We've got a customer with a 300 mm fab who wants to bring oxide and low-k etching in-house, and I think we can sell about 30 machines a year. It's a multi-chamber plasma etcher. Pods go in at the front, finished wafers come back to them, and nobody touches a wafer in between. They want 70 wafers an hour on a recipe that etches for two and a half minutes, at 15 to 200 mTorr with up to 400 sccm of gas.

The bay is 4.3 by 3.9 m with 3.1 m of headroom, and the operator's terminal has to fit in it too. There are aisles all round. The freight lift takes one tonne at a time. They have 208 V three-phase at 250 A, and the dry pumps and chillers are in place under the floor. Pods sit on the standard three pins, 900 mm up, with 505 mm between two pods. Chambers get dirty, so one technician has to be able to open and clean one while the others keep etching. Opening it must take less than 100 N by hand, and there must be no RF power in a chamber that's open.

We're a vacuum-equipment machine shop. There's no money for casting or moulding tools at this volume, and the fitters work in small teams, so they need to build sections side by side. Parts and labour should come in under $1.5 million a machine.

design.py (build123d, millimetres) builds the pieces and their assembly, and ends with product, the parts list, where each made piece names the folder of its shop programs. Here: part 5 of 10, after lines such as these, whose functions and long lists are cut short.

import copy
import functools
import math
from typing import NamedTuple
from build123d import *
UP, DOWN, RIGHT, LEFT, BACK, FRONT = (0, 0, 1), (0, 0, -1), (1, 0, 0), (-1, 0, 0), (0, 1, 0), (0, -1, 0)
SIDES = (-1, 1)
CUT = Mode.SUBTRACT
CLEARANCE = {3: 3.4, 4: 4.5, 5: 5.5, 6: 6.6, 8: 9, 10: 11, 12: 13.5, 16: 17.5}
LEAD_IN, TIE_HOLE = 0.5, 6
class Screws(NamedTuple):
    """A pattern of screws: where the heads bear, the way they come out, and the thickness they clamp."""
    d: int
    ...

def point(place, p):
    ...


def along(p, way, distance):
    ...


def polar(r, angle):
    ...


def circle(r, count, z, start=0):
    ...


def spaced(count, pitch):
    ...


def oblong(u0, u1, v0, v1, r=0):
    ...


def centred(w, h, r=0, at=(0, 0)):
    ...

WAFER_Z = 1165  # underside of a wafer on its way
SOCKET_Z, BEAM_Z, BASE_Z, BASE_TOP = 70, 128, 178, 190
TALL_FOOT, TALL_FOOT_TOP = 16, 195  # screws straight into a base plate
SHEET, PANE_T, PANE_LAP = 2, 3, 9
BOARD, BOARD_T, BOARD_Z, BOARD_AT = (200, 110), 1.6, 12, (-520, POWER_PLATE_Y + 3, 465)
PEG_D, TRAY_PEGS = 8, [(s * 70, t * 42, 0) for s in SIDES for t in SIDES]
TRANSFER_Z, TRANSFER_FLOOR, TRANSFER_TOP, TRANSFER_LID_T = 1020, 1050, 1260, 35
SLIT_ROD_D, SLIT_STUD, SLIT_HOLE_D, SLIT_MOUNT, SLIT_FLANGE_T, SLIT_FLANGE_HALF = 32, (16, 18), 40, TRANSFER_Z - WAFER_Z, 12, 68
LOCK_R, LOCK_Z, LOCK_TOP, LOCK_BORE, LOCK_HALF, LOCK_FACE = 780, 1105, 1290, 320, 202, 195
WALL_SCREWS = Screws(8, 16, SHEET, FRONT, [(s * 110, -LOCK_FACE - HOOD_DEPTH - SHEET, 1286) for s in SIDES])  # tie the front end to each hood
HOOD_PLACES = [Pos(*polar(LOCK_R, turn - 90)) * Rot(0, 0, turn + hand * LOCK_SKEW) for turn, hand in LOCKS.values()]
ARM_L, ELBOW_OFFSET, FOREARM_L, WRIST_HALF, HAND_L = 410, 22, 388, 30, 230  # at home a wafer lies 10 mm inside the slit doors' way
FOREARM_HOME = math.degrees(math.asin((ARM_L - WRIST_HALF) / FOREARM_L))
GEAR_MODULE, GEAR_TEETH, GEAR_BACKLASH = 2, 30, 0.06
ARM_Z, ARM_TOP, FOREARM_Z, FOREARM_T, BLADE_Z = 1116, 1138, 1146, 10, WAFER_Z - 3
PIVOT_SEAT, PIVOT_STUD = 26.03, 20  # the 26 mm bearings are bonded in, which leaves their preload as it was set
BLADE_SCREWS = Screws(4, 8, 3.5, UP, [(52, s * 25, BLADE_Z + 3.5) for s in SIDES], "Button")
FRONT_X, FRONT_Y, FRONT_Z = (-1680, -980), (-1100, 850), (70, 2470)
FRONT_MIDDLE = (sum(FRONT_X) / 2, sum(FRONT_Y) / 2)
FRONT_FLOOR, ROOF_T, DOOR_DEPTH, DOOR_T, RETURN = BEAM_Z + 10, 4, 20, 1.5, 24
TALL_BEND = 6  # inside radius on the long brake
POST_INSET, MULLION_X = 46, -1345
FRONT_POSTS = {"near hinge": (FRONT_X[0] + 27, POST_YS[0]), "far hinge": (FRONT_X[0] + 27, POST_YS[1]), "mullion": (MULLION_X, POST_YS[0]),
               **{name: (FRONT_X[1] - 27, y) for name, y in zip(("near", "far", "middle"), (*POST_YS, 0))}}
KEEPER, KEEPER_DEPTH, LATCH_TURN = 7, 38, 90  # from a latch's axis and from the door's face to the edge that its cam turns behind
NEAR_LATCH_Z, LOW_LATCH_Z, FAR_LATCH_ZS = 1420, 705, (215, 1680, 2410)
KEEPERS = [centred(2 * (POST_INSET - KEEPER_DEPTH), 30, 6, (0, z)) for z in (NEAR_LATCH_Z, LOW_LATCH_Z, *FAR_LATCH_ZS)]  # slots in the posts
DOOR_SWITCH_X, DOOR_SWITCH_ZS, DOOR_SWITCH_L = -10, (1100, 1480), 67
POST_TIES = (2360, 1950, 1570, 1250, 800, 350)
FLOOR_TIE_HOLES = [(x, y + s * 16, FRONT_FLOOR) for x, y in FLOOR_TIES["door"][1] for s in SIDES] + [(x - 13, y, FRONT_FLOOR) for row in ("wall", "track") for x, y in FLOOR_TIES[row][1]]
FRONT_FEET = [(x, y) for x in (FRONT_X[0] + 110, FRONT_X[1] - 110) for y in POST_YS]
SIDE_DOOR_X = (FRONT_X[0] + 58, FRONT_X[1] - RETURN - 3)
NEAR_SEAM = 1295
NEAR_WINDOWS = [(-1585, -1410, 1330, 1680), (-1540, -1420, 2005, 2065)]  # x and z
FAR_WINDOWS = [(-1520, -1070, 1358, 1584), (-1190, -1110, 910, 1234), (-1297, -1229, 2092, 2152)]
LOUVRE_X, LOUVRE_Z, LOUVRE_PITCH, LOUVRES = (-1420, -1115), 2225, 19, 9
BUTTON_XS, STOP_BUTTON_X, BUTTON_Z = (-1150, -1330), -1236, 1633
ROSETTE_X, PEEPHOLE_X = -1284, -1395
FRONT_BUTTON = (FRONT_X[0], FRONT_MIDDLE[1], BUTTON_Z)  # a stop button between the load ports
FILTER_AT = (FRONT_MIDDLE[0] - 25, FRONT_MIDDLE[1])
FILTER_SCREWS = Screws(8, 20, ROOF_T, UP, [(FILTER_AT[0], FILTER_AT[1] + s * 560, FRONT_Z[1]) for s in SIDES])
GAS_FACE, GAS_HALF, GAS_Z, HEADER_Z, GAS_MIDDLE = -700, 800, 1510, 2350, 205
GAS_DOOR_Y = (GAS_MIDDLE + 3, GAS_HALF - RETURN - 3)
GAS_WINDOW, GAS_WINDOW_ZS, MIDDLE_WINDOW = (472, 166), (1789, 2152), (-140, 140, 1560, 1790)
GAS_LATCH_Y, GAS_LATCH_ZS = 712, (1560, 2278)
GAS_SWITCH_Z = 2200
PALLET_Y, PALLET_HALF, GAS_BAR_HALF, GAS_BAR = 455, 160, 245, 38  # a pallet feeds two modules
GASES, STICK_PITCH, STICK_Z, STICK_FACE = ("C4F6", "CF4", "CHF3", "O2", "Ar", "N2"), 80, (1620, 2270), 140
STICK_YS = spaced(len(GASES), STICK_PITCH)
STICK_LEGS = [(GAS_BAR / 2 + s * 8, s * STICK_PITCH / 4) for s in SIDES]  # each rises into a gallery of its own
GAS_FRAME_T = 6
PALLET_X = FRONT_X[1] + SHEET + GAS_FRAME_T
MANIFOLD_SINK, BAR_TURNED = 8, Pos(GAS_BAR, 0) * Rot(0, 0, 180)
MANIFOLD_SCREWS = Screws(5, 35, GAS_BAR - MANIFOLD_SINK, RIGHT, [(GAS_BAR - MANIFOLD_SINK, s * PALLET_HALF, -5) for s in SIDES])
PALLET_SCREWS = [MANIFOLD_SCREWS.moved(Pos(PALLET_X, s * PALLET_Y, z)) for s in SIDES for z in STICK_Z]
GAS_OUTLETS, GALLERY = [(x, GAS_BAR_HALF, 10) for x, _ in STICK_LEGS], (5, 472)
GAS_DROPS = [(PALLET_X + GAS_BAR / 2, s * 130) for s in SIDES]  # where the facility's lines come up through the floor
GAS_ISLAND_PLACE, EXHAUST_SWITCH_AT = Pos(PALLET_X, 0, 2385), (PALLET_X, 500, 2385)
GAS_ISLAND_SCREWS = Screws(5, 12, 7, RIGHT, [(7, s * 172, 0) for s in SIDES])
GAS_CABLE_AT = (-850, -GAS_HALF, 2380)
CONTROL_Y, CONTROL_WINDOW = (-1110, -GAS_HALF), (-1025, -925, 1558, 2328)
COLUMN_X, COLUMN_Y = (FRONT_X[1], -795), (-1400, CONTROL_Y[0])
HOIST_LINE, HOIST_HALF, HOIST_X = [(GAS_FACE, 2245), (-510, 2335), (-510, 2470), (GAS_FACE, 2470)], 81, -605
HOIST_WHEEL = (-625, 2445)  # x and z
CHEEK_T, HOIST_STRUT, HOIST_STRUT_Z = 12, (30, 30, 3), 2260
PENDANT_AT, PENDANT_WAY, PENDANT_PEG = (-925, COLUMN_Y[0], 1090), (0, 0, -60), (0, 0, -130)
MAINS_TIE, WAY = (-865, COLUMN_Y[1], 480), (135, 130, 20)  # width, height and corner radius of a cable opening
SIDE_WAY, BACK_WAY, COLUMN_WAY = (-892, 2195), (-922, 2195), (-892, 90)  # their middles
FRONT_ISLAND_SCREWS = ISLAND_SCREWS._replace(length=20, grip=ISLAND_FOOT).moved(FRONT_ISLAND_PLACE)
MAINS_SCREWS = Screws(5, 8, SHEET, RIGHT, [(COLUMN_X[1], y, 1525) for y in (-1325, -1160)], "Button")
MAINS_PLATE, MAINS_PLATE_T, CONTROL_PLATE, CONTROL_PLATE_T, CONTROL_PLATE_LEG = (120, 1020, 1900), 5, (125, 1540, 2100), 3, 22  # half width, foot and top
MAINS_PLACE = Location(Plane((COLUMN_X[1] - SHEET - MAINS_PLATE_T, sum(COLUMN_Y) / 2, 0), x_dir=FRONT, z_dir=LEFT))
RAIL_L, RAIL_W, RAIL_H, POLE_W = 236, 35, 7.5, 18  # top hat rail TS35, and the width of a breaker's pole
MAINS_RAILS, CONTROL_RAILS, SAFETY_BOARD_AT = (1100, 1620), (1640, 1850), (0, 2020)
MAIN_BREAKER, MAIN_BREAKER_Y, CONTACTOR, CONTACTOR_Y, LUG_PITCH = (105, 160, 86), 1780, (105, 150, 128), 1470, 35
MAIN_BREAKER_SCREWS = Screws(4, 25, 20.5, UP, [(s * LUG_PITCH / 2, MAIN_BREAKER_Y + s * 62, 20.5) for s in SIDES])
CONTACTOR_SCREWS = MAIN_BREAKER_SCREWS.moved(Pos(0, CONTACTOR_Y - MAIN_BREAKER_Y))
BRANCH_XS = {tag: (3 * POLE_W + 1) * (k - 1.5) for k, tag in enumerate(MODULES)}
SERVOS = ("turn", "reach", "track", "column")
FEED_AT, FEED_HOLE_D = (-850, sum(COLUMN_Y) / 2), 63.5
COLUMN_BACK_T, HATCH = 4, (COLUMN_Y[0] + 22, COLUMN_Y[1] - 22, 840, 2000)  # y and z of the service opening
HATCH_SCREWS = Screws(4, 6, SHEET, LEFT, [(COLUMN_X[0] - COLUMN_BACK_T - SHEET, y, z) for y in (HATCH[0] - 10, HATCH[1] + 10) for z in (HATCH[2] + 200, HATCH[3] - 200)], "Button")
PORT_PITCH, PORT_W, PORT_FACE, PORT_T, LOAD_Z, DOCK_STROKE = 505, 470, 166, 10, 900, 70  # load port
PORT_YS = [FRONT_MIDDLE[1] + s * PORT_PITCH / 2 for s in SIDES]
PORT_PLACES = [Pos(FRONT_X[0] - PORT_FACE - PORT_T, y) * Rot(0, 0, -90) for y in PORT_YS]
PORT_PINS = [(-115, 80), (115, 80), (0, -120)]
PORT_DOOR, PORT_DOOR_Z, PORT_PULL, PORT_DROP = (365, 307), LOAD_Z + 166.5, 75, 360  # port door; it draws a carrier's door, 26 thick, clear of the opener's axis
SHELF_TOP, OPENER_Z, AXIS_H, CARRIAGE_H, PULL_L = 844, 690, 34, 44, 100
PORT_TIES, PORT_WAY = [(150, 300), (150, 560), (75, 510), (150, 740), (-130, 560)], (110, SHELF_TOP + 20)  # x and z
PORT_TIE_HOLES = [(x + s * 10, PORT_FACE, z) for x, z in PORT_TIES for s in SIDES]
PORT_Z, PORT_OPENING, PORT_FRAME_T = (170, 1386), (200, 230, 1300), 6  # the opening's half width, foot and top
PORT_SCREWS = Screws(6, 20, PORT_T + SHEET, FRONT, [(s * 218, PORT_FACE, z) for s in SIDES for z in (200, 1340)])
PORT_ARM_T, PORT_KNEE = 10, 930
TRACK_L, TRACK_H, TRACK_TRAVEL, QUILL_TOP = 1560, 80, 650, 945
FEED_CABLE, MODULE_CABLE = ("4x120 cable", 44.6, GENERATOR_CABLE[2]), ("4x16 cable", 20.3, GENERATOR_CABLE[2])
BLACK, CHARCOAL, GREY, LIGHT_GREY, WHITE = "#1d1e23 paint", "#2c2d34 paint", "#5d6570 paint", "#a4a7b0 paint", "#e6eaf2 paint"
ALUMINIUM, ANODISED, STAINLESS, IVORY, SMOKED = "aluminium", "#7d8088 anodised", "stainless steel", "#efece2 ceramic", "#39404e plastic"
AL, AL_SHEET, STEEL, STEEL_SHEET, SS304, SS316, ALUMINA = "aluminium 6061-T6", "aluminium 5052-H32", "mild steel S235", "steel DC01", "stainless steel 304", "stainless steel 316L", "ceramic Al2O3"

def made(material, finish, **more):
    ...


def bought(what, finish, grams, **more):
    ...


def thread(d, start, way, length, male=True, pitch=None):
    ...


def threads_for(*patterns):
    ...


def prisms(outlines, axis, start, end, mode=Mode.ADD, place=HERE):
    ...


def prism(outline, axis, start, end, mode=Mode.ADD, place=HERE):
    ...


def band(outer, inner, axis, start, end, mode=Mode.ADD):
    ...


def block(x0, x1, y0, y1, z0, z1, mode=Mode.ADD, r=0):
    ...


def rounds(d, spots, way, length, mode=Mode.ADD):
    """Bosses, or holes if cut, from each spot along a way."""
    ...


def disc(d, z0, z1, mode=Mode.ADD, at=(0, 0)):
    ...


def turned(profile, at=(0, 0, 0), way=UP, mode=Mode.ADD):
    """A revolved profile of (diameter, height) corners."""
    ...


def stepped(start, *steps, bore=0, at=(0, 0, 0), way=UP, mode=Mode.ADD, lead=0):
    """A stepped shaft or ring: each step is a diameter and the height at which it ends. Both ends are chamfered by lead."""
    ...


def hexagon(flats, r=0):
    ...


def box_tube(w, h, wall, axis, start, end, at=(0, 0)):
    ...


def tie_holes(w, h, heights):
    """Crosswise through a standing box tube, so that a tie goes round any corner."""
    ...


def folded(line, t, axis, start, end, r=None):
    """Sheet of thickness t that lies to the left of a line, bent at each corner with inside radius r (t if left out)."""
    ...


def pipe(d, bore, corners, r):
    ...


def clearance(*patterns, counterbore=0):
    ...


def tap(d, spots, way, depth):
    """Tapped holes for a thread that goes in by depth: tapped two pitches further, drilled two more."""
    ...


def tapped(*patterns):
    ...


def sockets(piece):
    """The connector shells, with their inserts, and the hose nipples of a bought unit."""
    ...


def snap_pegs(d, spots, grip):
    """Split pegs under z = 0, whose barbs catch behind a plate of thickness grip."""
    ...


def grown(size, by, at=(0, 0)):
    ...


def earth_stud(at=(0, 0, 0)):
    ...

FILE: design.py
def gear_sector(first, count):
    """Involute teeth about the origin, the first centred on an angle."""
    pitch_r = GEAR_MODULE * GEAR_TEETH / 2
    base_r, root_r, step = pitch_r * math.cos(math.radians(20)), pitch_r - 1.25 * GEAR_MODULE, 360 / GEAR_TEETH

    def involute(r):
        return math.tan(angle := math.acos(base_r / r)) - angle

    flank = [(r, step / 4 + math.degrees(involute(pitch_r) - involute(r) - GEAR_BACKLASH / 4 / pitch_r)) for r in (base_r, pitch_r, pitch_r + GEAR_MODULE)]
    with BuildSketch() as sector:
        with BuildLine():
            last = (0, 0)
            for middle in [first + step * k for k in range(count)]:
                rise, fall = [[polar(r, middle + s * half) for r, half in flank] for s in SIDES]
                Polyline(last, polar(root_r, middle - flank[0][1]), rise[0])
                ThreePointArc(*rise)
                Line(rise[2], fall[2])
                ThreePointArc(*fall[::-1])
                Line(fall[0], last := polar(root_r, middle + flank[0][1]))
            Line(last, (0, 0))
        make_face()
    return sector.sketch


def forearm(side):
    """The elbow is at the origin; the gear at the wrist meshes with its twin and keeps the blade radial."""
    step = 360 / GEAR_TEETH
    first = side * (FOREARM_HOME - 90) - step * (7 if side > 0 else 2.5)
    prism(oblong(-18, FOREARM_L + 18, -18, 18, 17), "Z", 0, FOREARM_T)
    extrude(Pos(FOREARM_L, 0) * gear_sector(first, 10), FOREARM_T, dir=UP)
    block(45, FOREARM_L - 55, -10, 10, 3, FOREARM_T, CUT, r=8)
    for x in (0, FOREARM_L):
        stepped(0, (23, 1), (PIVOT_SEAT, FOREARM_T), at=(x, 0, 0), mode=CUT)


@made(AL, ANODISED)
def make_left_forearm():
    with BuildPart() as part:
        forearm(1)
    return part.part


@made(AL, ANODISED)
def make_right_forearm():
    with BuildPart() as part:
        forearm(-1)
    return part.part


PIVOT_BEARING = "preloaded back-to-back angular contact bearing pair 26 x 8 on a 10 mm stud, ceramic balls, vacuum greased"


@bought(PIVOT_BEARING, STAINLESS, 23)
def make_pivot_bearing_inner():
    with BuildPart() as part:
        stepped(-PIVOT_STUD, (10, 0), (19, 2), (15.1, 6), (19, 8))
    return part.part


@bought(PIVOT_BEARING, STAINLESS, 16)
def make_pivot_bearing_outer():
    with BuildPart() as part:
        disc(26, 0, 8)
        stepped(0, (19.1, 2.03), (15.2, 5.97), (19.1, 8), mode=CUT)
    return part.part


@made(SS304, STAINLESS)
def make_wrist_plate():
    with BuildPart() as part:
        block(-16, 72, -45, 45, BLADE_Z - 5, BLADE_Z, r=14)
        rounds(9.98, [(0, s * WRIST_HALF, BLADE_Z) for s in SIDES], DOWN, 5, CUT)
        tapped(BLADE_SCREWS)
    return part.part


@made(ALUMINA, IVORY)
def make_blade():  # a fork that bears the wafer by its rim, between a shoulder and two lips
    with BuildPart() as part:
        block(32, HAND_L + 156, -50, 50, BLADE_Z, BLADE_Z + 3.5, r=6)
        prisms([[(HAND_L + 146, s * 50), (HAND_L + 156, s * 50), (HAND_L + 156, s * 20)] for s in SIDES], "Z", BLADE_Z, BLADE_Z + 3.5, CUT)
        block(HAND_L - 30, HAND_L + 200, -25, 25, BLADE_Z, BLADE_Z + 3.5, CUT, r=24)
        stepped(WAFER_Z - 0.6, (292, WAFER_Z), (301.5, BLADE_Z + 3.5), at=(HAND_L, 0, 0), mode=CUT)
        clearance(BLADE_SCREWS)
    return part.part


@bought("silicon wafer 300 x 0.775", "#6f7890 plastic", 127, material="crystal silicon", prop=True)
def make_wafer():
    with BuildPart() as part:
        disc(300, 0, 0.775)
        prism([(0, -149), (-2, -151), (2, -151)], "Z", 0, 0.775, CUT)
    return part.part


# ---- Front end
def front_inside(gap=0):
    return oblong(FRONT_X[0] + SHEET, FRONT_X[1] - SHEET, FRONT_Y[0] + SHEET + gap, FRONT_Y[1] - SHEET - gap, TALL_BEND)


def axis_screws(length, plate):
    """Two screws that come through a plate into the underside of a linear axis."""
    return Screws(6, plate + 10, plate, DOWN, [(s * (length / 2 - 30), 0, -plate) for s in SIDES])


TRACK_PLACE, TRACK_SCREWS = Pos(*FRONT_MIDDLE, FRONT_FLOOR) * Rot(0, 0, 90), axis_screws(TRACK_L, FRONT_FLOOR - BEAM_Z)
TRACK_HOLE = 8  # wide, since the screws of the track stand far apart


@made(STEEL, WHITE)
def make_front_floor():  # slotted for the falling air
    with BuildPart() as part:
        prism(front_inside(DOOR_DEPTH - SHEET), "Z", BEAM_Z, FRONT_FLOOR)
        prisms([centred(130, 260, 20, (FRONT_MIDDLE[0] + s * 200, FRONT_MIDDLE[1] + 320 * k)) for s in SIDES for k in range(-2, 3)], "Z", BEAM_Z, FRONT_FLOOR, CUT)
        rounds(TRACK_HOLE, TRACK_SCREWS.moved(TRACK_PLACE).spots, UP, FRONT_FLOOR - BEAM_Z, CUT)
        tapped(FRONT_ISLAND_SCREWS)
        rounds(TIE_HOLE, FLOOR_TIE_HOLES, DOWN, FRONT_FLOOR - BEAM_Z, CUT)
        rounds(TALL_FOOT, [(*p, BEAM_Z) for p in FRONT_FEET], UP, FRONT_FLOOR - BEAM_Z, CUT)
    return part.part


@made(STEEL, WHITE)
def make_front_post():
    with BuildPart() as part:
        box_tube(50, 50, 4, "Z", FRONT_FLOOR, FRONT_Z[1] - ROOF_T)
        tie_holes(50, 50, POST_TIES)
        prisms(KEEPERS, "X", -25, 25, CUT)
        rounds(12, [(DOOR_SWITCH_X, 25, z) for z in DOOR_SWITCH_ZS], FRONT, 50, CUT)
    return part.part


@made(STEEL, WHITE)
def make_front_roof():
    with BuildPart() as part:
        prism(front_inside(), "Z", FRONT_Z[1] - ROOF_T, FRONT_Z[1])
        with BuildSketch(Plane.XY.offset(FRONT_Z[1])):  # a finger guard over the fan
            with Locations(FILTER_AT), GridLocations(130, 14, 3, 27):
                SlotOverall(120, 8)
        extrude(amount=-ROOF_T, mode=CUT)
        clearance(FILTER_SCREWS)
    return part.part


@made(STEEL_SHEET, WHITE)
def make_back_wall():
    x, (near, far) = FRONT_X[1], FRONT_Y
    with BuildPart() as part:
        folded([(x - RETURN, near), (x, near), (x, far), (x - RETURN, far)], SHEET, "Z", *FRONT_Z, r=TALL_BEND)
        for y in [s * LOCK_R / 2 for s in SIDES]:
            prism(oblong(y - 190, y + 190, TRANSFER_Z + 22, 1262, 12), "X", x - SHEET, x, CUT)
            prism(oblong(y - SLIT_FLANGE_HALF - 4, y + SLIT_FLANGE_HALF + 4, 815, TRANSFER_FLOOR, 5), "X", x - SHEET, x, CUT)
        rounds(CLEARANCE[8], [(x, *p[1:]) for place in HOOD_PLACES for p in WALL_SCREWS.moved(place).spots], LEFT, SHEET, CUT)
        prism(centred(*WAY, BACK_WAY), "X", x - SHEET, x, CUT)
    return part.part


def port_openings(x0, x1):
    half, foot, top = PORT_OPENING
    prisms([oblong(y - half, y + half, foot, top, 10) for y in PORT_YS], "X", x0, x1, CUT)


@made(STEEL_SHEET, WHITE)
def make_front_wall():
    x, (near, far) = FRONT_X[0], FRONT_Y
    with BuildPart() as part:
        folded([(SIDE_DOOR_X[0] - 3, far), (x, far), (x, near), (SIDE_DOOR_X[0] - 3, near)], SHEET, "Z", *FRONT_Z, r=TALL_BEND)
        port_openings(x, x + SHEET)
        rounds(FITTING_HOLE, [FRONT_BUTTON], RIGHT, SHEET, CUT)
        clearance(*[PORT_SCREWS.moved(place) for place in PORT_PLACES])
    return part.part


@made(STEEL, WHITE)
def make_port_frame():  # stiffens the wall round both load ports, and takes their screws
    x = FRONT_X[0] + SHEET
    with BuildPart() as part:
        prism(oblong(PORT_YS[0] - PORT_PITCH / 2, PORT_YS[1] + PORT_PITCH / 2, *PORT_Z, 10), "X", x, x + PORT_FRAME_T)
        port_openings(x, x + PORT_FRAME_T)
        tapped(*[PORT_SCREWS.moved(place) for place in PORT_PLACES])
    return part.part


@bought("inductive safety switch 24 V, M12 x 1 x 67", "nickel", 50, threads=[thread(12, (0, 0, 0), DOWN, DOOR_SWITCH_L, pitch=1)])
def make_door_switch():  # passes through a post and sees the door's skin
    with BuildPart() as part:
        disc(12, -DOOR_SWITCH_L, 10)
        prism(hexagon(17), "Z", 0, 4)
        sockets("Door switch")
    return part.part


@bought("weld-on earth stud M6 with flange nut", STAINLESS, 14, material=SS304)
def make_earth_stud():
    with BuildPart() as part:
        earth_stud()
    return part.part


@bought("clip-on edge guard EPDM for 2 to 4 mm, 500 long", "black rubber", 35, material="rubber EPDM")
def make_edge_guard():
    with BuildPart() as part:
        band(grown(WAY, 6), grown(WAY, -2.5), "Y", -2 * SHEET, 2 * SHEET)
        band(grown(WAY, 7), grown(WAY, 0), "Y", -SHEET, SHEET, CUT)
    return part.part


@bought("fan filter unit 1175 x 575 x 250, ULPA, 208 V 200 W", ALUMINIUM, 24000, threads=threads_for(FILTER_SCREWS))
def make_fan_filter():
    at, top = FILTER_AT, FRONT_Z[1] - ROOF_T
    with BuildPart() as part:
        prism(centred(575, 1175, 0, at), "Z", top - 250, top)
        turned([(0, top - 90), (400, top - 90), (400, top - 20), (290, top - 20), (330, top), (0, top)], (*at, 0), mode=CUT)
        turned([(0, top - 90), (110, top - 90), (110, top - 25, 20), (0, top - 25)], (*at, 0))
        with Locations((*at, top - 58)), PolarLocations(125, 7):  # a backward-swept impeller under the inlet cone
            Box(140, 2, 64, rotation=(0, 0, 55))
        tapped(FILTER_SCREWS)
        sockets("Fan filter")
    return part.part


def door(u0, u1, z0, z1, windows=(), bores=(), r=DOOR_T):
    """A pan whose face is y = 0, with its four edges folded toward +y; bores are (diameter, u, z)."""
    relief = DOOR_T + r
    folded([(u0, DOOR_DEPTH), (u0, 0), (u1, 0), (u1, DOOR_DEPTH)], DOOR_T, "Z", z0 + relief, z1 - relief, r)
    folded([(DOOR_DEPTH, z1), (0, z1), (0, z0), (DOOR_DEPTH, z0)], DOOR_T, "X", u0 + relief, u1 - relief, r)
    for window in windows:
        prism(oblong(*window, 3), "Y", 0, DOOR_T, CUT)
    for d, u, z in bores:
        rounds(d, [(u, 0, z)], BACK, DOOR_T, CUT)


def pane(u0, u1, z0, z1):
    prism(oblong(u0 - PANE_LAP, u1 + PANE_LAP, z0 - PANE_LAP, z1 + PANE_LAP, 3), "Y", DOOR_T, DOOR_T + PANE_T)


def from_behind(window):
    return (-window[1], -window[0], *window[2:])


NEAR_FACE, FAR_FACE, GAS_FRONT = Pos(0, FRONT_Y[0]), Pos(0, FRONT_Y[1]) * Rot(0, 0, 180), Pos(GAS_FACE, 0) * Rot(0, 0, 90)
SIDE_DOOR_Z, GAS_DOOR_Z, CONTROL_DOOR_Y = (FRONT_Z[0], FRONT_Z[1] - 7), (GAS_Z + 5, HEADER_Z - 3), (CONTROL_Y[0] + RETURN + 3, CONTROL_Y[1] - 3)
FAR_LATCH_U, CONTROL_LATCH_Y = 25 + KEEPER - FRONT_POSTS["far"][0], -1058
NEAR_FITTINGS, LOW_FITTINGS = [("Door handle", MULLION_X + 25 + KEEPER, NEAR_LATCH_Z)], [("Cam lock", MULLION_X - 25 - KEEPER, LOW_LATCH_Z)]  # piece, u, z
FAR_FITTINGS = [*[(piece, FAR_LATCH_U, z) for piece, z in zip(("Cam lock", "Door handle", "Cam lock"), FAR_LATCH_ZS)], ("Strap jack", 1590, 660),
                ("Stop button", -STOP_BUTTON_X, BUTTON_Z), *[("Push button", -x, BUTTON_Z) for x in BUTTON_XS]]
CONTROL_FITTINGS = [("Door handle", CONTROL_LATCH_Y, z) for z in (1730, 2275)]
LATCHES = ("Door handle", "Cam lock", "Wing latch")
GAS_DOOR_HALF = (GAS_DOOR_Y[1] - GAS_DOOR_Y[0]) / 2
FITTING_D, FITTING_HOLE = 22, 22.2


def bores_for(fittings):
    return [(FITTING_HOLE, u, z) for _, u, z in fittings]


def gas_latches(side):
    return [("Wing latch", side * (GAS_LATCH_Y - sum(GAS_DOOR_Y) / 2), z) for z in GAS_LATCH_ZS]


def gas_window(z):
    return (-GAS_WINDOW[0] / 2, GAS_WINDOW[0] / 2, z - GAS_WINDOW[1] / 2, z + GAS_WINDOW[1] / 2)


@made(STEEL_SHEET, WHITE)
def make_near_door():
    with BuildPart() as part:
        door(*SIDE_DOOR_X, NEAR_SEAM + 2, SIDE_DOOR_Z[1], NEAR_WINDOWS, bores_for(NEAR_FITTINGS))
    return part.part


@made(STEEL_SHEET, WHITE)
def make_low_door():
    with BuildPart() as part:
        door(*SIDE_DOOR_X, SIDE_DOOR_Z[0], NEAR_SEAM - 2, bores=bores_for(LOW_FITTINGS))
    return part.part


@made(STEEL_SHEET, WHITE)
def make_far_door():
    vents = [(*LOUVRE_X, LOUVRE_Z + LOUVRE_PITCH * k, LOUVRE_Z + LOUVRE_PITCH * k + 9) for k in range(LOUVRES)]
    rosette = [(4, u - ROSETTE_X, v + BUTTON_Z) for u, v, _ in ((0, 0, 0), *circle(9, 6, 0))]
    with BuildPart() as part:
        door(*from_behind((*SIDE_DOOR_X, *SIDE_DOOR_Z)), map(from_behind, [*FAR_WINDOWS, *vents]), [*bores_for(FAR_FITTINGS), *rosette, (10, -PEEPHOLE_X, BUTTON_Z)], TALL_BEND)
    return part.part


@made("acrylic", SMOKED)
def make_near_pane():  # behind both windows
    (*sides, foot, _), (*_, top) = NEAR_WINDOWS
    with BuildPart() as part:
        pane(*sides, foot, top)
    return part.part


@made("acrylic", SMOKED)
def make_far_pane():  # behind the wide window and the slot under it
    wide, (*sides, foot, _) = map(from_behind, FAR_WINDOWS[:2])
    with BuildPart() as part:
        pane(*wide)
        pane(*sides, foot, wide[3])
    return part.part


@made("acrylic", SMOKED)
def make_far_gauge_pane():
    with BuildPart() as part:
        pane(*from_behind(FAR_WINDOWS[2]))
    return part.part


HINGE, LONG_HINGE = "weld-on friction hinge 80 mm with a stop", "weld-on continuous friction hinge 1040 mm with a stop"
HINGE_PROUD, DOOR_SWING, KNUCKLES = 6, 100, range(-480, 481, 80)


def frame_leaf(knuckles):
    """With the pin, and a lug on which the other leaf stops."""
    block(-20, -6, 3, HINGE_PROUD, knuckles[0] - 40, knuckles[-1] - 0.1)
    prisms([oblong(-20, -3, z - 40, z - 0.1) for z in knuckles], "Y", 3, HINGE_PROUD)
    stepped(knuckles[0] - 40, *[step for z in knuckles for step in ((11, z - 0.1), (6, z + 36))], (11, knuckles[-1] + 40))
    prism([(0, -20), (14, -20), (14, 20), (7, 20), (7, -0.1), (0, -0.1)], "Y", -1, 3, place=Rot(0, 0, -DOOR_SWING))


def door_leaf(knuckles):
    block(6, 20, 3, HINGE_PROUD, knuckles[0], knuckles[-1] + 35.9)
    prisms([oblong(3, 20, z, z + 35.9) for z in knuckles], "Y", 3, HINGE_PROUD)
    rounds(11, [(0, 0, z) for z in knuckles], UP, 35.9)
    disc(6.1, knuckles[0], knuckles[-1] + 36, CUT)


@bought(HINGE, "#70757f paint", 70, material=SS304)
def make_frame_leaf():
    with BuildPart() as part:
        frame_leaf([0])
    return part.part


@bought(HINGE, "#70757f paint", 35, material=SS304)
def make_door_leaf():
    with BuildPart() as part:
        door_leaf([0])
    return part.part


@bought(LONG_HINGE, WHITE, 880, material=SS304)
def make_long_frame_leaf():
    with BuildPart() as part:
        frame_leaf(KNUCKLES)
    return part.part


@bought(LONG_HINGE, WHITE, 600, material=SS304)
def make_long_door_leaf():
    with BuildPart() as part:
        door_leaf(KNUCKLES)
    return part.part


def snap_stem(length=16, panel=DOOR_T):
    """The barbed neck of a panel fitting; the panel lies under z = 0."""
    turned([(0, 0), (FITTING_D, 0), (FITTING_D, -panel - 0.05), (FITTING_D + 1.2, -panel - 0.05), (FITTING_D - 1, -7), (FITTING_D - 1, -length), (0, -length)])


def latch_cam():
    """A quarter-turn latch's neck, which turns stiffly in the door, its shaft, and the cam on its end."""
    catch = -KEEPER_DEPTH - 0.3
    disc(FITTING_D, catch - 4, catch)
    prism(oblong(0, FITTING_D, -4, 4), "Z", catch - 4, catch, Mode.INTERSECT)
    stepped(catch - 4, (8, -DOOR_DEPTH), (14, -DOOR_T), (FITTING_HOLE + 0.03, 0))
    snap_stem(8)


@bought("snap-in quarter-turn latch with a bar handle, 22 mm hole", "#4b505a plastic", 60, material="PA6")
def make_door_handle():
    with BuildPart() as part:
        latch_cam()
        prism(centred(28, 120, 10), "Z", 0, 6)
        prism(centred(16, 80, 6), "Z", 6, 12)
    return part.part


@bought("snap-in quarter-turn latch with a flat wing, 22 mm hole", "#4b505a plastic", 40, material="PA6")
def make_wing_latch():
    with BuildPart() as part:
        latch_cam()
        prism(centred(76, 36, 6), "Z", 0, 8)
        prisms([centred(24, 24, 3, (s * 19, 0)) for s in SIDES], "Z", 2, 8, CUT)
    return part.part


@bought("snap-in inductive safety switch 24 V, 22 mm hole", "black plastic", 35, material="PA6")
def make_gas_door_switch():
    with BuildPart() as part:
        snap_stem(panel=SHEET)
        disc(26, 0, 18)
    return part.part


@bought("snap-in quarter-turn cam latch, turned by a tool, 22 mm hole", "black plastic", 15, material="PA6")
def make_cam_lock():
    with BuildPart() as part:
        latch_cam()
        disc(32, 0, 6)
        block(-8, 8, -1.5, 1.5, 2, 6, CUT)
    return part.part


@bought("snap-in wrist strap jack 4 mm with earth lead, 22 mm hole", "black plastic", 15, material="PA6")
def make_strap_jack():
    with BuildPart() as part:
        snap_stem()
        stepped(0, (32, 6), bore=4)
    return part.part


@bought("snap-in emergency stop button 22 mm, 2 NC, 24 V, screw terminals", "#c0281e plastic", 40, material="PA6")
def make_stop_button():
    with BuildPart() as part:
        snap_stem(panel=SHEET)
        turned([(0, 0), (30, 0), (30, 18), (44, 18), (44, 32, 8), (0, 32)])
    return part.part


@bought("snap-in lit push button 22 mm, 24 V", "#8f98a8 plastic", 20, material="PA6")
def make_push_button():
    with BuildPart() as part:
        snap_stem()
        stepped(0, (30, 8), (22, 12))
    return part.part


# ---- Gas cabinet, control cabinet and power column
def rebate(side, y, latch):
    """The edge of a cabinet's wall: a return beside the door, and behind the door the sloping lip that its latches hook."""
    edge = y - side * RETURN
    return [(FRONT_X[1], y), (GAS_FACE, y), (GAS_FACE, edge), (GAS_FACE - DOOR_DEPTH - 1, edge), (GAS_FACE - KEEPER_DEPTH + SHEET, latch + side * KEEPER)]


def gas_switch_seat(side):
    """The middle of a gas door's lip, and the way that it looks."""
    (x0, y0), (x1, y1) = rebate(side, side * GAS_HALF, side * GAS_LATCH_Y)[-2:]
    return ((x0 + x1) / 2, (y0 + y1) / 2, GAS_SWITCH_Z), tuple(Vector(y1 - y0, x0 - x1).normalized() * -side)


EXHAUST_SPOTS = [((GAS_FACE + FRONT_X[1]) / 2, y) for y in (0, 500)]
CABINET_Z = (GAS_Z + SHEET, FRONT_Z[1] - SHEET)


@made(STEEL_SHEET, WHITE)
def make_gas_cabinet():
    with BuildPart() as part:
        folded(rebate(1, GAS_HALF, GAS_LATCH_Y)[::-1] + rebate(-1, -GAS_HALF, -GAS_LATCH_Y), SHEET, "Z", *CABINET_Z)
        rounds(25, [GAS_CABLE_AT], BACK, SHEET, CUT)
        for at, out in map(gas_switch_seat, SIDES):
            rounds(FITTING_HOLE, [along(at, out, 1)], out, -2 * SHEET, CUT)
    return part.part


@made(STEEL, WHITE)
def make_gas_frame():  # carries the pallets and their pilots on the cabinet's back
    x = PALLET_X - GAS_FRAME_T
    with BuildPart() as part:
        prism(oblong(-725, 725, 1580, 2420, 10), "X", x, PALLET_X)
        prisms([oblong(y0, y1, 1650, 2240, 20) for y0, y1 in ((-685, -230), (-190, 190), (230, 685))], "X", x, PALLET_X, CUT)
        tapped(*PALLET_SCREWS, GAS_ISLAND_SCREWS.moved(GAS_ISLAND_PLACE))
        tap(5, [EXHAUST_SWITCH_AT], LEFT, GAS_FRAME_T)
    return part.part


@made(STEEL_SHEET, WHITE)
def make_cabinet_floor():  # air is drawn in here, past the gas lines, and exhausted above
    with BuildPart() as part:
        block(FRONT_X[1], GAS_FACE, CONTROL_Y[0], GAS_HALF, GAS_Z, CABINET_Z[0], r=2 * SHEET)
        disc(146, GAS_Z, CABINET_Z[0], CUT, EXHAUST_SPOTS[0])
        rounds(36, [(*p, GAS_Z) for p in GAS_DROPS], UP, SHEET, CUT)
        prisms([centred(110, 8, 3, (-815, y + 20 * k)) for y in (sum(CONTROL_Y) / 2, -PALLET_Y, PALLET_Y) for k in range(-5, 6)], "Z", GAS_Z, CABINET_Z[0], CUT)
    return part.part


@made(STEEL_SHEET, WHITE)
def make_cabinet_roof():  # over gas cabinet, control cabinet and power column
    (back, face), (near, far) = COLUMN_X, COLUMN_Y
    with BuildPart() as part:
        prism([(back, near), (face, near, TALL_BEND + SHEET), (face, far, SHEET), (GAS_FACE, far, 2 * SHEET), (GAS_FACE, GAS_HALF, 2 * SHEET), (back, GAS_HALF, 2 * SHEET)], "Z", CABINET_Z[1], FRONT_Z[1])
        rounds(146, [(*p, CABINET_Z[1]) for p in EXHAUST_SPOTS], UP, SHEET, CUT)
        disc(FEED_HOLE_D, CABINET_Z[1], FRONT_Z[1], CUT, FEED_AT)
        prisms([centred(110, 8, 3, (-815, sum(CONTROL_Y) / 2 + 20 * k)) for k in range(-5, 6)], "Z", CABINET_Z[1], FRONT_Z[1], CUT)
    return part.part


@bought("snap-in cable gland M63, for 37 to 45 mm", "#9a9da6 plastic", 130, material="PA6")
def make_feed_gland():
    bore = FEED_CABLE[1]
    with BuildPart() as part:
        turned([(bore, -12), (62, -12), (FEED_HOLE_D + 1, -SHEET - 0.05), (63.3, -SHEET - 0.05), (63.3, 0), (66, 0), (66, 42, 8), (bore, 42)])
        band(hexagon(70), hexagon(50), "Z", 0, 10)
    return part.part


@made(SS304, CHARCOAL)
def make_exhaust_stub():
    with BuildPart() as part:
        stepped(0, (150, 150), bore=146)
    return part.part


@made(STEEL_SHEET, WHITE)
def make_gas_header():
    with BuildPart() as part:
        door(RETURN - GAS_HALF, GAS_HALF - RETURN, HEADER_Z, FRONT_Z[1] - SHEET)
    return part.part


@made(STEEL_SHEET, WHITE)
def make_gas_middle_panel():
    with BuildPart() as part:
        door(-GAS_MIDDLE, GAS_MIDDLE, GAS_Z + SHEET, HEADER_Z, [MIDDLE_WINDOW])
    return part.part


@made(STEEL_SHEET, WHITE)
def make_left_gas_door():
    with BuildPart() as part:
        door(-GAS_DOOR_HALF, GAS_DOOR_HALF, *GAS_DOOR_Z, map(gas_window, GAS_WINDOW_ZS), bores_for(gas_latches(-1)))
    return part.part


@made(STEEL_SHEET, WHITE)
def make_right_gas_door():
    left = make_left_gas_door()
    with BuildPart() as part:
        mirror(left, Plane.YZ)
    return part.part


@made("acrylic", SMOKED)
def make_gas_pane():  # behind both windows of a door
    with BuildPart() as part:
        pane(*gas_window(GAS_WINDOW_ZS[0])[:3], gas_window(GAS_WINDOW_ZS[1])[3])
    return part.part


@made("acrylic", SMOKED)
def make_middle_pane():
    with BuildPart() as part:
        pane(*MIDDLE_WINDOW)
    return part.part


def gas_bar():
    """Its screws sink into either side, so that it serves both pallets."""
    block(0, GAS_BAR, -GAS_BAR_HALF, GAS_BAR_HALF, -20, 20)
    clearance(MANIFOLD_SCREWS, MANIFOLD_SCREWS.moved(BAR_TURNED), counterbore=MANIFOLD_SINK)


def tube_socket(at, way, depth):
    turned([(0, 0), (6.4, 0), (6.4, 8), (4.6, 8.5), (4.6, depth), (0, depth)], at, way, CUT)


@made(SS316, STAINLESS)
def make_gas_inlet_bar():  # a way for each gas, with sockets for weld end 6.35
    with BuildPart() as part:
        gas_bar()
        for y in STICK_YS:
            for s in SIDES:
                tube_socket((GAS_BAR / 2, y, s * 20), (0, 0, -s), 20)
    return part.part


@made(SS316, STAINLESS)
def make_gas_mixing_bar():  # each gallery mixes six gases for one module, and ends in a socket for weld end 6.35
    with BuildPart() as part:
        gas_bar()
        for y in STICK_YS:
            for x, leg in STICK_LEGS:
                tube_socket((x, y + leg, -20), UP, 20 + GAS_OUTLETS[0][2])
        rounds(GALLERY[0], GAS_OUTLETS, FRONT, GALLERY[1], CUT)
        rounds(6.4, GAS_OUTLETS, FRONT, 8, CUT)
    return part.part


@bought("split gas stick 316L: hand valve, regulator, and two legs, each with two pneumatic valves and a mass flow controller 24 V; weld ends 6.35", STAINLESS, 6200, material=SS316)
def make_gas_stick():
    (low, high), middle, half = STICK_Z, GAS_BAR / 2, 14.3
    fork = low + 245
    with BuildPart() as part:
        block(3, GAS_BAR - 3, -half, half, low + 50, fork)
        block(3, GAS_BAR - 3, STICK_LEGS[0][1] - half, STICK_LEGS[1][1] + half, fork - 15, fork + 15)
        disc(6.35, low + 12, fork, at=(middle, 0))
        for z, reach in ((100, 95), (190, 120)):
            stepped(middle, (24, 55), (36, reach), at=(0, 0, low + z), way=RIGHT)
        for x, y in STICK_LEGS:
            block(3, GAS_BAR - 3, y - half, y + half, fork, high - 50)
            block(middle, STICK_FACE, y - half, y + half, low + 360, low + 465, r=3)
            for z in (300, 540):
                stepped(middle, (24, 55), (30, 100), at=(0, y, low + z), way=RIGHT)
            disc(4, low + 300, low + 540, at=(80, y + 16.5))  # pilot air from one valve to the other
            disc(6.35, fork, high - 12, at=(x, y))
        for x, y in STICK_LEGS:
            disc(4.6, fork - 3, high, CUT, (x, y))
        across_legs = Vector(*STICK_LEGS[1]) - Vector(*STICK_LEGS[0])
        rounds(4, [(*STICK_LEGS[0], fork)], tuple(across_legs.normalized()), across_legs.length, CUT)
        disc(4.6, low, fork + 3, CUT, (middle, 0))
        sockets("Gas stick")
    return part.part


@bought("valve island, 24 3/2 pilots 24 V 1 W in two banks, with fieldbus node", LIGHT_GREY, 2400)
def make_gas_island():
    foot = GAS_ISLAND_SCREWS.grip
    with BuildPart() as part:
        prism(centred(364, 60, 6), "X", 0, foot)
        prisms([centred(80, 56, 3), *[centred(17, 56, 2, (s * (54 + 18 * k), 0)) for s in SIDES for k in range(len(GASES))]], "X", foot, 55)
        sockets("Gas island")
        clearance(GAS_ISLAND_SCREWS)
    return part.part


@bought("vane air flow switch 24 V, stud M5", "#9a9da6 plastic", 160, threads=[thread(5, (0, 0, 0), DOWN, 5)])
def make_exhaust_switch():  # its vane stands under an exhaust stub
    with BuildPart() as part:
        stepped(-5, (5, 0), (56, 60))
        block(-26, -24.5, -10, 10, 60, 170)
        sockets("Exhaust switch")
    return part.part


@made(STEEL, WHITE)
def make_hoist_bracket():
    with BuildPart() as part:
        folded([along(HOIST_LINE[0], (2, 1), 1.2), *HOIST_LINE[1:]], 5, "Y", -HOIST_HALF, HOIST_HALF)
    return part.part


@made(STEEL, WHITE)
def make_hoist_cheek():
    with BuildPart() as part:
        prism([HOIST_LINE[0], (*HOIST_LINE[1], 10), (*HOIST_LINE[2], 10), HOIST_LINE[3]], "Y", -CHEEK_T / 2, CHEEK_T / 2)
        rounds(12, [(HOIST_WHEEL[0], -CHEEK_T / 2, HOIST_WHEEL[1])], BACK, CHEEK_T, CUT)
    return part.part


@made(STEEL, WHITE)
def make_hoist_strut():  # takes the bracket's thrust through the cabinet to the middle post
    with BuildPart() as part:
        box_tube(*HOIST_STRUT, "X", PALLET_X, GAS_FACE - DOOR_T, (0, HOIST_STRUT_Z))
    return part.part


@bought("three-spoke hand wheel 125 mm with locking stud M12", "#70757f paint", 420, threads=[thread(12, (0, 0, 0), DOWN, CHEEK_T)])
def make_hoist_wheel():  # parked on the cheek; the jib and winch that it works are service tools and are left out
    with BuildPart() as part:
        stepped(-CHEEK_T, (12, 0), (32, 36))
        for angle in (90, 210, 330):
            rounds(11, [(0, 0, 28)], (*polar(1, angle), 0), 55)
        turned([(92, 20, 4), (125, 20, 7), (125, 36, 7), (92, 36, 4)])
    return part.part


@made(STEEL, "#77808f paint")
def make_hoist_socket():  # takes the jib of the service hoist
    with BuildPart() as part:
        stepped(0, (168, 260), bore=158)
    return part.part


@made(STEEL_SHEET, WHITE)
def make_control_cabinet():
    with BuildPart() as part:
        folded([(FRONT_X[1] + RETURN, CONTROL_Y[1]), (FRONT_X[1], CONTROL_Y[1]), *rebate(-1, CONTROL_Y[0], CONTROL_LATCH_Y)], SHEET, "Z", *CABINET_Z)  # the gas cabinet is its other side
        prism(centred(*WAY, BACK_WAY), "X", FRONT_X[1], FRONT_X[1] + SHEET, CUT)
        prism(centred(*WAY, SIDE_WAY), "Y", CONTROL_Y[0], CONTROL_Y[0] + SHEET, CUT)
    return part.part


@made(STEEL_SHEET, WHITE)
def make_control_door():
    with BuildPart() as part:
        door(*CONTROL_DOOR_Y, GAS_Z + 5, FRONT_Z[1] - 5, [CONTROL_WINDOW], bores_for(CONTROL_FITTINGS))
    return part.part


@made("acrylic", SMOKED)
def make_control_pane():
    with BuildPart() as part:
        pane(*CONTROL_WINDOW)
    return part.part


@made(STEEL_SHEET, WHITE)
def make_power_column():
    (back, face), (near, far) = COLUMN_X, COLUMN_Y
    with BuildPart() as part:
        folded([(back, near), (face, near), (face, far), (back, far)], SHEET, "Z", 15, CABINET_Z[1], r=TALL_BEND)
        clearance(MAINS_SCREWS)
        rounds(PEG_D, [PENDANT_AT, along(PENDANT_AT, PENDANT_PEG, 1)], BACK, SHEET, CUT)
        rounds(16, [along(PENDANT_AT, PENDANT_WAY, 1)], BACK, SHEET, CUT)
        prisms([centred(*WAY, at) for at in (SIDE_WAY, COLUMN_WAY)], "Y", far - SHEET, far, CUT)
        rounds(TIE_HOLE, [along(MAINS_TIE, RIGHT, s * 15) for s in SIDES], FRONT, SHEET, CUT)
    return part.part


@made(STEEL, WHITE)
def make_column_back():
    x = COLUMN_X[0]
    with BuildPart() as part:
        band(oblong(COLUMN_Y[0], FRONT_Y[0], 15, FRONT_Z[1]), oblong(*HATCH, 6), "X", x - COLUMN_BACK_T, x)
        tapped(HATCH_SCREWS)
    return part.part


@made(STEEL_SHEET, WHITE)
def make_mains_cover():  # the main breaker's handle stands through it
    x, (y0, y1, z0, z1) = COLUMN_X[0] - COLUMN_BACK_T, HATCH
    with BuildPart() as part:
        prism(oblong(y0 - 19, y1 + 19, z0 - 19, z1 + 19, 5), "X", x - SHEET, x)
        rounds(62, [(x, sum(COLUMN_Y) / 2, MAIN_BREAKER_Y)], LEFT, SHEET, CUT)
        clearance(HATCH_SCREWS)
    return part.part


@bought("robot teach pendant 24 V in its snap-in holster", "black plastic", 600, material="PA6")
def make_teach_pendant():
    with BuildPart() as part:
        prism([(-22, -160, 8), (22, -160, 8), (26, -30, 20), (42, 0, 10), (42, 70, 14), (-42, 70, 14), (-42, 0, 10), (-26, -30, 20)], "Z", 0, 32)
        snap_pegs(PEG_D, [(0, 0, 0), (0, PENDANT_PEG[2], 0)], SHEET)
    return part.part


@bought("coiled pendant lead, 3 m stretched", "#e4dfcf plastic", 600, material="rubber PU")
def make_pendant_lead():  # the coil is drawn as its envelope
    with BuildPart() as part:
        pipe(30, 16, [(0, -16, -160), (0, -16, -810), (-44, -16, -810), (-44, -16, -60)], 21)
    return part.part


# ---- Switchgear and controls
@made(STEEL, "zinc steel")
def make_mains_plate():
    half, foot, top = MAINS_PLATE
    with BuildPart() as part:
        block(-half, half, foot, top, -MAINS_PLATE_T, 0, r=6)
        tapped(MAINS_SCREWS.moved(MAINS_PLACE.inverse()), MAIN_BREAKER_SCREWS, CONTACTOR_SCREWS)
    return part.part


@made(STEEL_SHEET, WHITE)
def make_control_plate():
    half, foot, top = CONTROL_PLATE
    with BuildPart() as part:
        folded([(half, -CONTROL_PLATE_LEG), (half, 0), (-half, 0), (-half, -CONTROL_PLATE_LEG)], CONTROL_PLATE_T, "Y", foot, top)
        rounds(PEG_D, [point(Pos(*SAFETY_BOARD_AT), p) for p in TRAY_PEGS], DOWN, CONTROL_PLATE_T, CUT)
    return part.part

@bought("top hat rail TS35 x 7.5, 236 long", "zinc steel", 80, material=STEEL_SHEET)
def make_rail():
    half = [(-RAIL_W / 2, RAIL_H - 1), (-13.5, RAIL_H - 1), (-13.5, 0)]
    with BuildPart() as part:
        folded(half + [(-y, z) for y, z in half[::-1]], 1, "X", -RAIL_L / 2, RAIL_L / 2, r=0.8)
    return part.part


def rail_case(width, height, depth):
    """A case that sits on a top hat rail, with a catch behind each of its rims."""
    edge, under = RAIL_W / 2 + 0.1, RAIL_H - 1.05
    block(-width / 2, width / 2, -height / 2, height / 2, RAIL_H, depth)
    prisms([[(s * y, z) for y, z in ((edge, RAIL_H), (edge, under), (edge - 0.6, under), (edge, 3), (edge + 1.2, 3), (edge + 1.2, RAIL_H))] for s in SIDES], "X", -width / 2, width / 2)


def small_breakers(poles, xs):
    width = poles * POLE_W
    rail_case(width + xs[-1] - xs[0], 84, 51)
    prisms([centred(width, 45, 0, (x, 0)) for x in xs], "Z", 51, 76)
    prisms([centred(width - 6, 8, 2, (x, 6)) for x in xs], "Z", 76, 86)
    rounds(7, [(x + u, s * 32, 51) for x in xs for u in spaced(poles, POLE_W) for s in SIDES], DOWN, 8, CUT)


def terminal_row(count, pitch):
    rail_case(count * pitch, 90, 48)
    prisms([centred(0.6, 90, 0, (x, 0)) for x in spaced(count - 1, pitch)], "Z", 46, 48, CUT)


def supply_case(width):
    rail_case(width, 124, 130)
    for s in SIDES:
        prisms([oblong(x - 2, x + 2, 16, 48) for x in spaced(width // 9, 8)], "Y", s * 62, s * 58, CUT)


def three_pole_case(size, screws):
    """A moulded case with three lugs at each end."""
    width, height, depth = size
    prism(centred(width, height, 3), "Z", 0, 80)
    prism(centred(width, 90, 3), "Z", 80, depth)
    rounds(14, [(x, s * (height / 2 - 14), 80) for x in spaced(3, LUG_PITCH) for s in SIDES], DOWN, 5, CUT)
    clearance(screws, counterbore=depth)


GEAR_GREY = "#c4c7cc plastic"


@bought("moulded-case breaker 3-pole 208 V 250 A with lockable rotary handle and control tap", "#3b3c45 plastic", 2400)
def make_main_breaker():
    with BuildPart() as part:
        three_pole_case(MAIN_BREAKER, MAIN_BREAKER_SCREWS.moved(Pos(0, -MAIN_BREAKER_Y)))
        stepped(MAIN_BREAKER[2], (70, 120), (12, 170), (60, 192))
        prism(centred(16, 56, 6), "Z", 192, 215)
    return part.part


@bought("contactor 3-pole 208 V 250 A with 24 V coil, mirror contact and four-way load lugs", GEAR_GREY, 3000)
def make_main_contactor():
    with BuildPart() as part:
        three_pole_case(CONTACTOR, CONTACTOR_SCREWS.moved(Pos(0, -CONTACTOR_Y)))
    return part.part


@bought("bank of four circuit breakers 3-pole 208 V 50 A, for top hat rail", GEAR_GREY, 1520, material="PA6")
def make_branch_breakers():
    with BuildPart() as part:
        small_breakers(3, list(BRANCH_XS.values()))
    return part.part


@bought("circuit breaker 2-pole 208 V 13 A, for top hat rail", GEAR_GREY, 250, material="PA6")
def make_control_breaker():
    with BuildPart() as part:
        small_breakers(2, [0])
    return part.part


@bought("earth distribution block, 120 mm2 to 6 x 16 mm2, for top hat rail", "#7fa83a plastic", 420, material="PA6")
def make_earth_block():
    with BuildPart() as part:
        rail_case(46, 96, 76)
        disc(18, 70, 76, CUT, (0, 28))
        rounds(7, [(x, y, 76) for x in spaced(3, 14) for y in (-36, -16)], DOWN, 6, CUT)
    return part.part


@bought("terminal block 208 V 24 A, three four-wire poles, for top hat rail", "#9a9da6 plastic", 70, material="PA6")
def make_mains_terminals():
    with BuildPart() as part:
        terminal_row(3, 8)
    return part.part


@bought("fuse terminal block 48 V 32 A, four branches with a 10 A fuse each, for top hat rail", "#9a9da6 plastic", 230, material="PA6")
def make_drive_terminals():
    with BuildPart() as part:
        terminal_row(12, 6)
        prisms([centred(12, 16, 2, (x, -7)) for x in spaced(len(SERVOS), 18)], "Z", 46, 60)
    return part.part


@bought("power supply 208 V to 24 V 20 A, for top hat rail", LIGHT_GREY, 1000, material="PA6")
def make_logic_supply():
    with BuildPart() as part:
        supply_case(60)
    return part.part


@bought("power supply 208 V to 48 V 20 A, 30 A for 4 s, for top hat rail", LIGHT_GREY, 1900, material="PA6")
def make_drive_supply():
    with BuildPart() as part:
        supply_case(125)
    return part.part


@bought("safety contactor 2-pole 48 V 32 A with 24 V coil, for top hat rail", GEAR_GREY, 550, material="PA6")
def make_drive_contactor():
    with BuildPart() as part:
        rail_case(45, 84, 70)
        prism(centred(45, 40), "Z", 70, 92)
    return part.part


@bought("fanless industrial computer 24 V 40 W with CAN and Ethernet, for top hat rail", "#4b4d58 plastic", 1100, material="PA6")
def make_computer():
    with BuildPart() as part:
        rail_case(100, 100, 95)
        prisms([centred(4, 44, 0, (x, -20)) for x in spaced(10, 9)], "Z", 87, 95, CUT)
        sockets("Computer")
    return part.part


@made("FR4", "#1f6b3a plastic")
def make_safety_board():  # stop, door and gas relays, 24 V fuses, fieldbus node and the aligner's drive
    with BuildPart() as part:
        prism(centred(*BOARD), "Z", 0, BOARD_T)
    return part.part


# ---- Load ports
def linear_axis(length, width, height, screws):
    """The case of a linear axis that lies along x on z = 0."""
    block(-length / 2, length / 2, -width / 2, width / 2, 0, height)
    block(15 - length / 2, length / 2 - 15, -width / 4, width / 4, height - 12, height, CUT)
    tapped(screws)


def carriage(length, width, height, top, screws):
    block(-length / 2, length / 2, 0.05 - width / 4, width / 4 - 0.05, height - 11.95, top)
    block(-length / 2, length / 2, -width / 2, width / 2, height + 0.05, top)
    tapped(screws)


DOCK_L, OPENER_L = 200, 490
DOCK_PLACE, DOCK_AXIS_SCREWS = Pos(0, -DOCK_STROKE / 2, SHELF_TOP) * Rot(0, 0, 90), axis_screws(DOCK_L, 10)
OPENER_PLACE, OPENER_SCREWS = Location(Plane((0, PORT_FACE + PORT_T, OPENER_Z - PORT_DROP / 2), x_dir=UP, z_dir=BACK)), axis_screws(OPENER_L, PORT_T)
STAGE_SCREWS = Screws(6, 16, 5, UP, [(s * 25, 0, CARRIAGE_H + 5) for s in SIDES])
PULL_SCREWS = Screws(6, PULL_L, PULL_L - 10, UP, [(s * 25, 0, CARRIAGE_H + PULL_L - 10) for s in SIDES])
PULL_FACE = CARRIAGE_H + PULL_L + 14
PORT_ARM_SCREWS = Screws(6, 20, PORT_ARM_T, UP, [(s * 25, 0, PULL_FACE + PORT_ARM_T) for s in SIDES])
PORT_ARM_TIE = -80  # where the latch's cable joins the arm
PORT_ARM_TIE_HOLE = (PORT_ARM_TIE + 8, PORT_FACE + PORT_T + PULL_FACE, OPENER_Z)
DOCK_TOP, OPENER_TOP = DOCK_PLACE * Pos(DOCK_STROKE / 2, 0), OPENER_PLACE * Pos(PORT_DROP / 2, 0)


@made(AL, ALUMINIUM)
def make_port_plate():
    with BuildPart() as part:
        band(oblong(-PORT_W / 2, PORT_W / 2, *PORT_Z, 5), centred(PORT_DOOR[0] + 6, PORT_DOOR[1] + 6, 11, (0, PORT_DOOR_Z)), "Y", PORT_FACE, PORT_FACE + PORT_T)
        clearance(PORT_SCREWS, OPENER_SCREWS.moved(OPENER_PLACE))
        rounds(5, PORT_TIE_HOLES, BACK, PORT_T, CUT)
        rounds(20, [(PORT_WAY[0], PORT_FACE, PORT_WAY[1])], BACK, PORT_T, CUT)
    return part.part


@made(AL, ALUMINIUM)
def make_port_shelf():
    with BuildPart() as part:
        prism([(-205, PORT_FACE), (-205, -250, 4), (205, -250, 4), (205, PORT_FACE)], "Z", SHELF_TOP - 10, SHELF_TOP)
        clearance(DOCK_AXIS_SCREWS.moved(DOCK_PLACE))
    return part.part


@made(AL_SHEET, WHITE)
def make_port_apron():
    with BuildPart() as part:
        folded([(-207, 110), (-207, -252), (207, -252), (207, 110)], SHEET, "Z", 700, LOAD_Z - 16)
    return part.part


DOCK_SLIDE, OPENER, PULLER = "slide table air cylinder 20 x 70 with reed switches", "ball screw axis 360 mm with braked 24 V 60 W servo", "guided air cylinder 25 x 75 with reed switches"


@bought(DOCK_SLIDE, ALUMINIUM, 1100, threads=threads_for(DOCK_AXIS_SCREWS))
def make_dock_slide():
    with BuildPart() as part:
        linear_axis(DOCK_L, 80, AXIS_H, DOCK_AXIS_SCREWS)
        sockets("Dock slide")
    return part.part


@bought(DOCK_SLIDE, ALUMINIUM, 320, threads=threads_for(STAGE_SCREWS))
def make_dock_carriage():
    with BuildPart() as part:
        carriage(DOCK_L - 30 - DOCK_STROKE, 80, AXIS_H, CARRIAGE_H, STAGE_SCREWS)
    return part.part


@made(AL, ANODISED)
def make_port_stage():  # with the three pins of the load port
    with BuildPart() as part:
        block(-170, 170, -165, 140, SHELF_TOP + CARRIAGE_H, LOAD_Z, r=25)
        for spot in PORT_PINS:
            turned([(0, 0), (12, 0), (12, 8.5, 6), (3, 13, 2), (0, 13)], (*spot, LOAD_Z))
        clearance(STAGE_SCREWS.moved(DOCK_TOP), counterbore=7)
    return part.part


@bought(OPENER, ALUMINIUM, 3500, threads=threads_for(OPENER_SCREWS))
def make_opener_axis():
    with BuildPart() as part:
        linear_axis(OPENER_L, 80, AXIS_H, OPENER_SCREWS)
        sockets("Opener axis")
    return part.part


@bought(OPENER, ALUMINIUM, 320, threads=threads_for(PULL_SCREWS))
def make_opener_carriage():
    with BuildPart() as part:
        carriage(OPENER_L - 30 - PORT_DROP, 80, AXIS_H, CARRIAGE_H, PULL_SCREWS)
    return part.part


PULL_RODS = [(0, s * 22, CARRIAGE_H + 4) for s in SIDES]


@bought(PULLER, ALUMINIUM, 1100)
def make_pull_cylinder():
    with BuildPart() as part:
        block(-35, 35, -38, 38, CARRIAGE_H, CARRIAGE_H + PULL_L, r=4)
        rounds(12.1, PULL_RODS, UP, PULL_L, CUT)
        clearance(PULL_SCREWS, counterbore=10)
        sockets("Pull cylinder")
    return part.part


@bought(PULLER, STAINLESS, 300, threads=threads_for(PORT_ARM_SCREWS.moved(Rot(0, 0, 90))))
def make_pull_yoke():
    with BuildPart() as part:
        block(-16, 16, -38, 38, PULL_FACE - 13, PULL_FACE, r=4)
        rounds(12, PULL_RODS, UP, PULL_L)
        tapped(PORT_ARM_SCREWS.moved(Rot(0, 0, 90)))
    return part.part
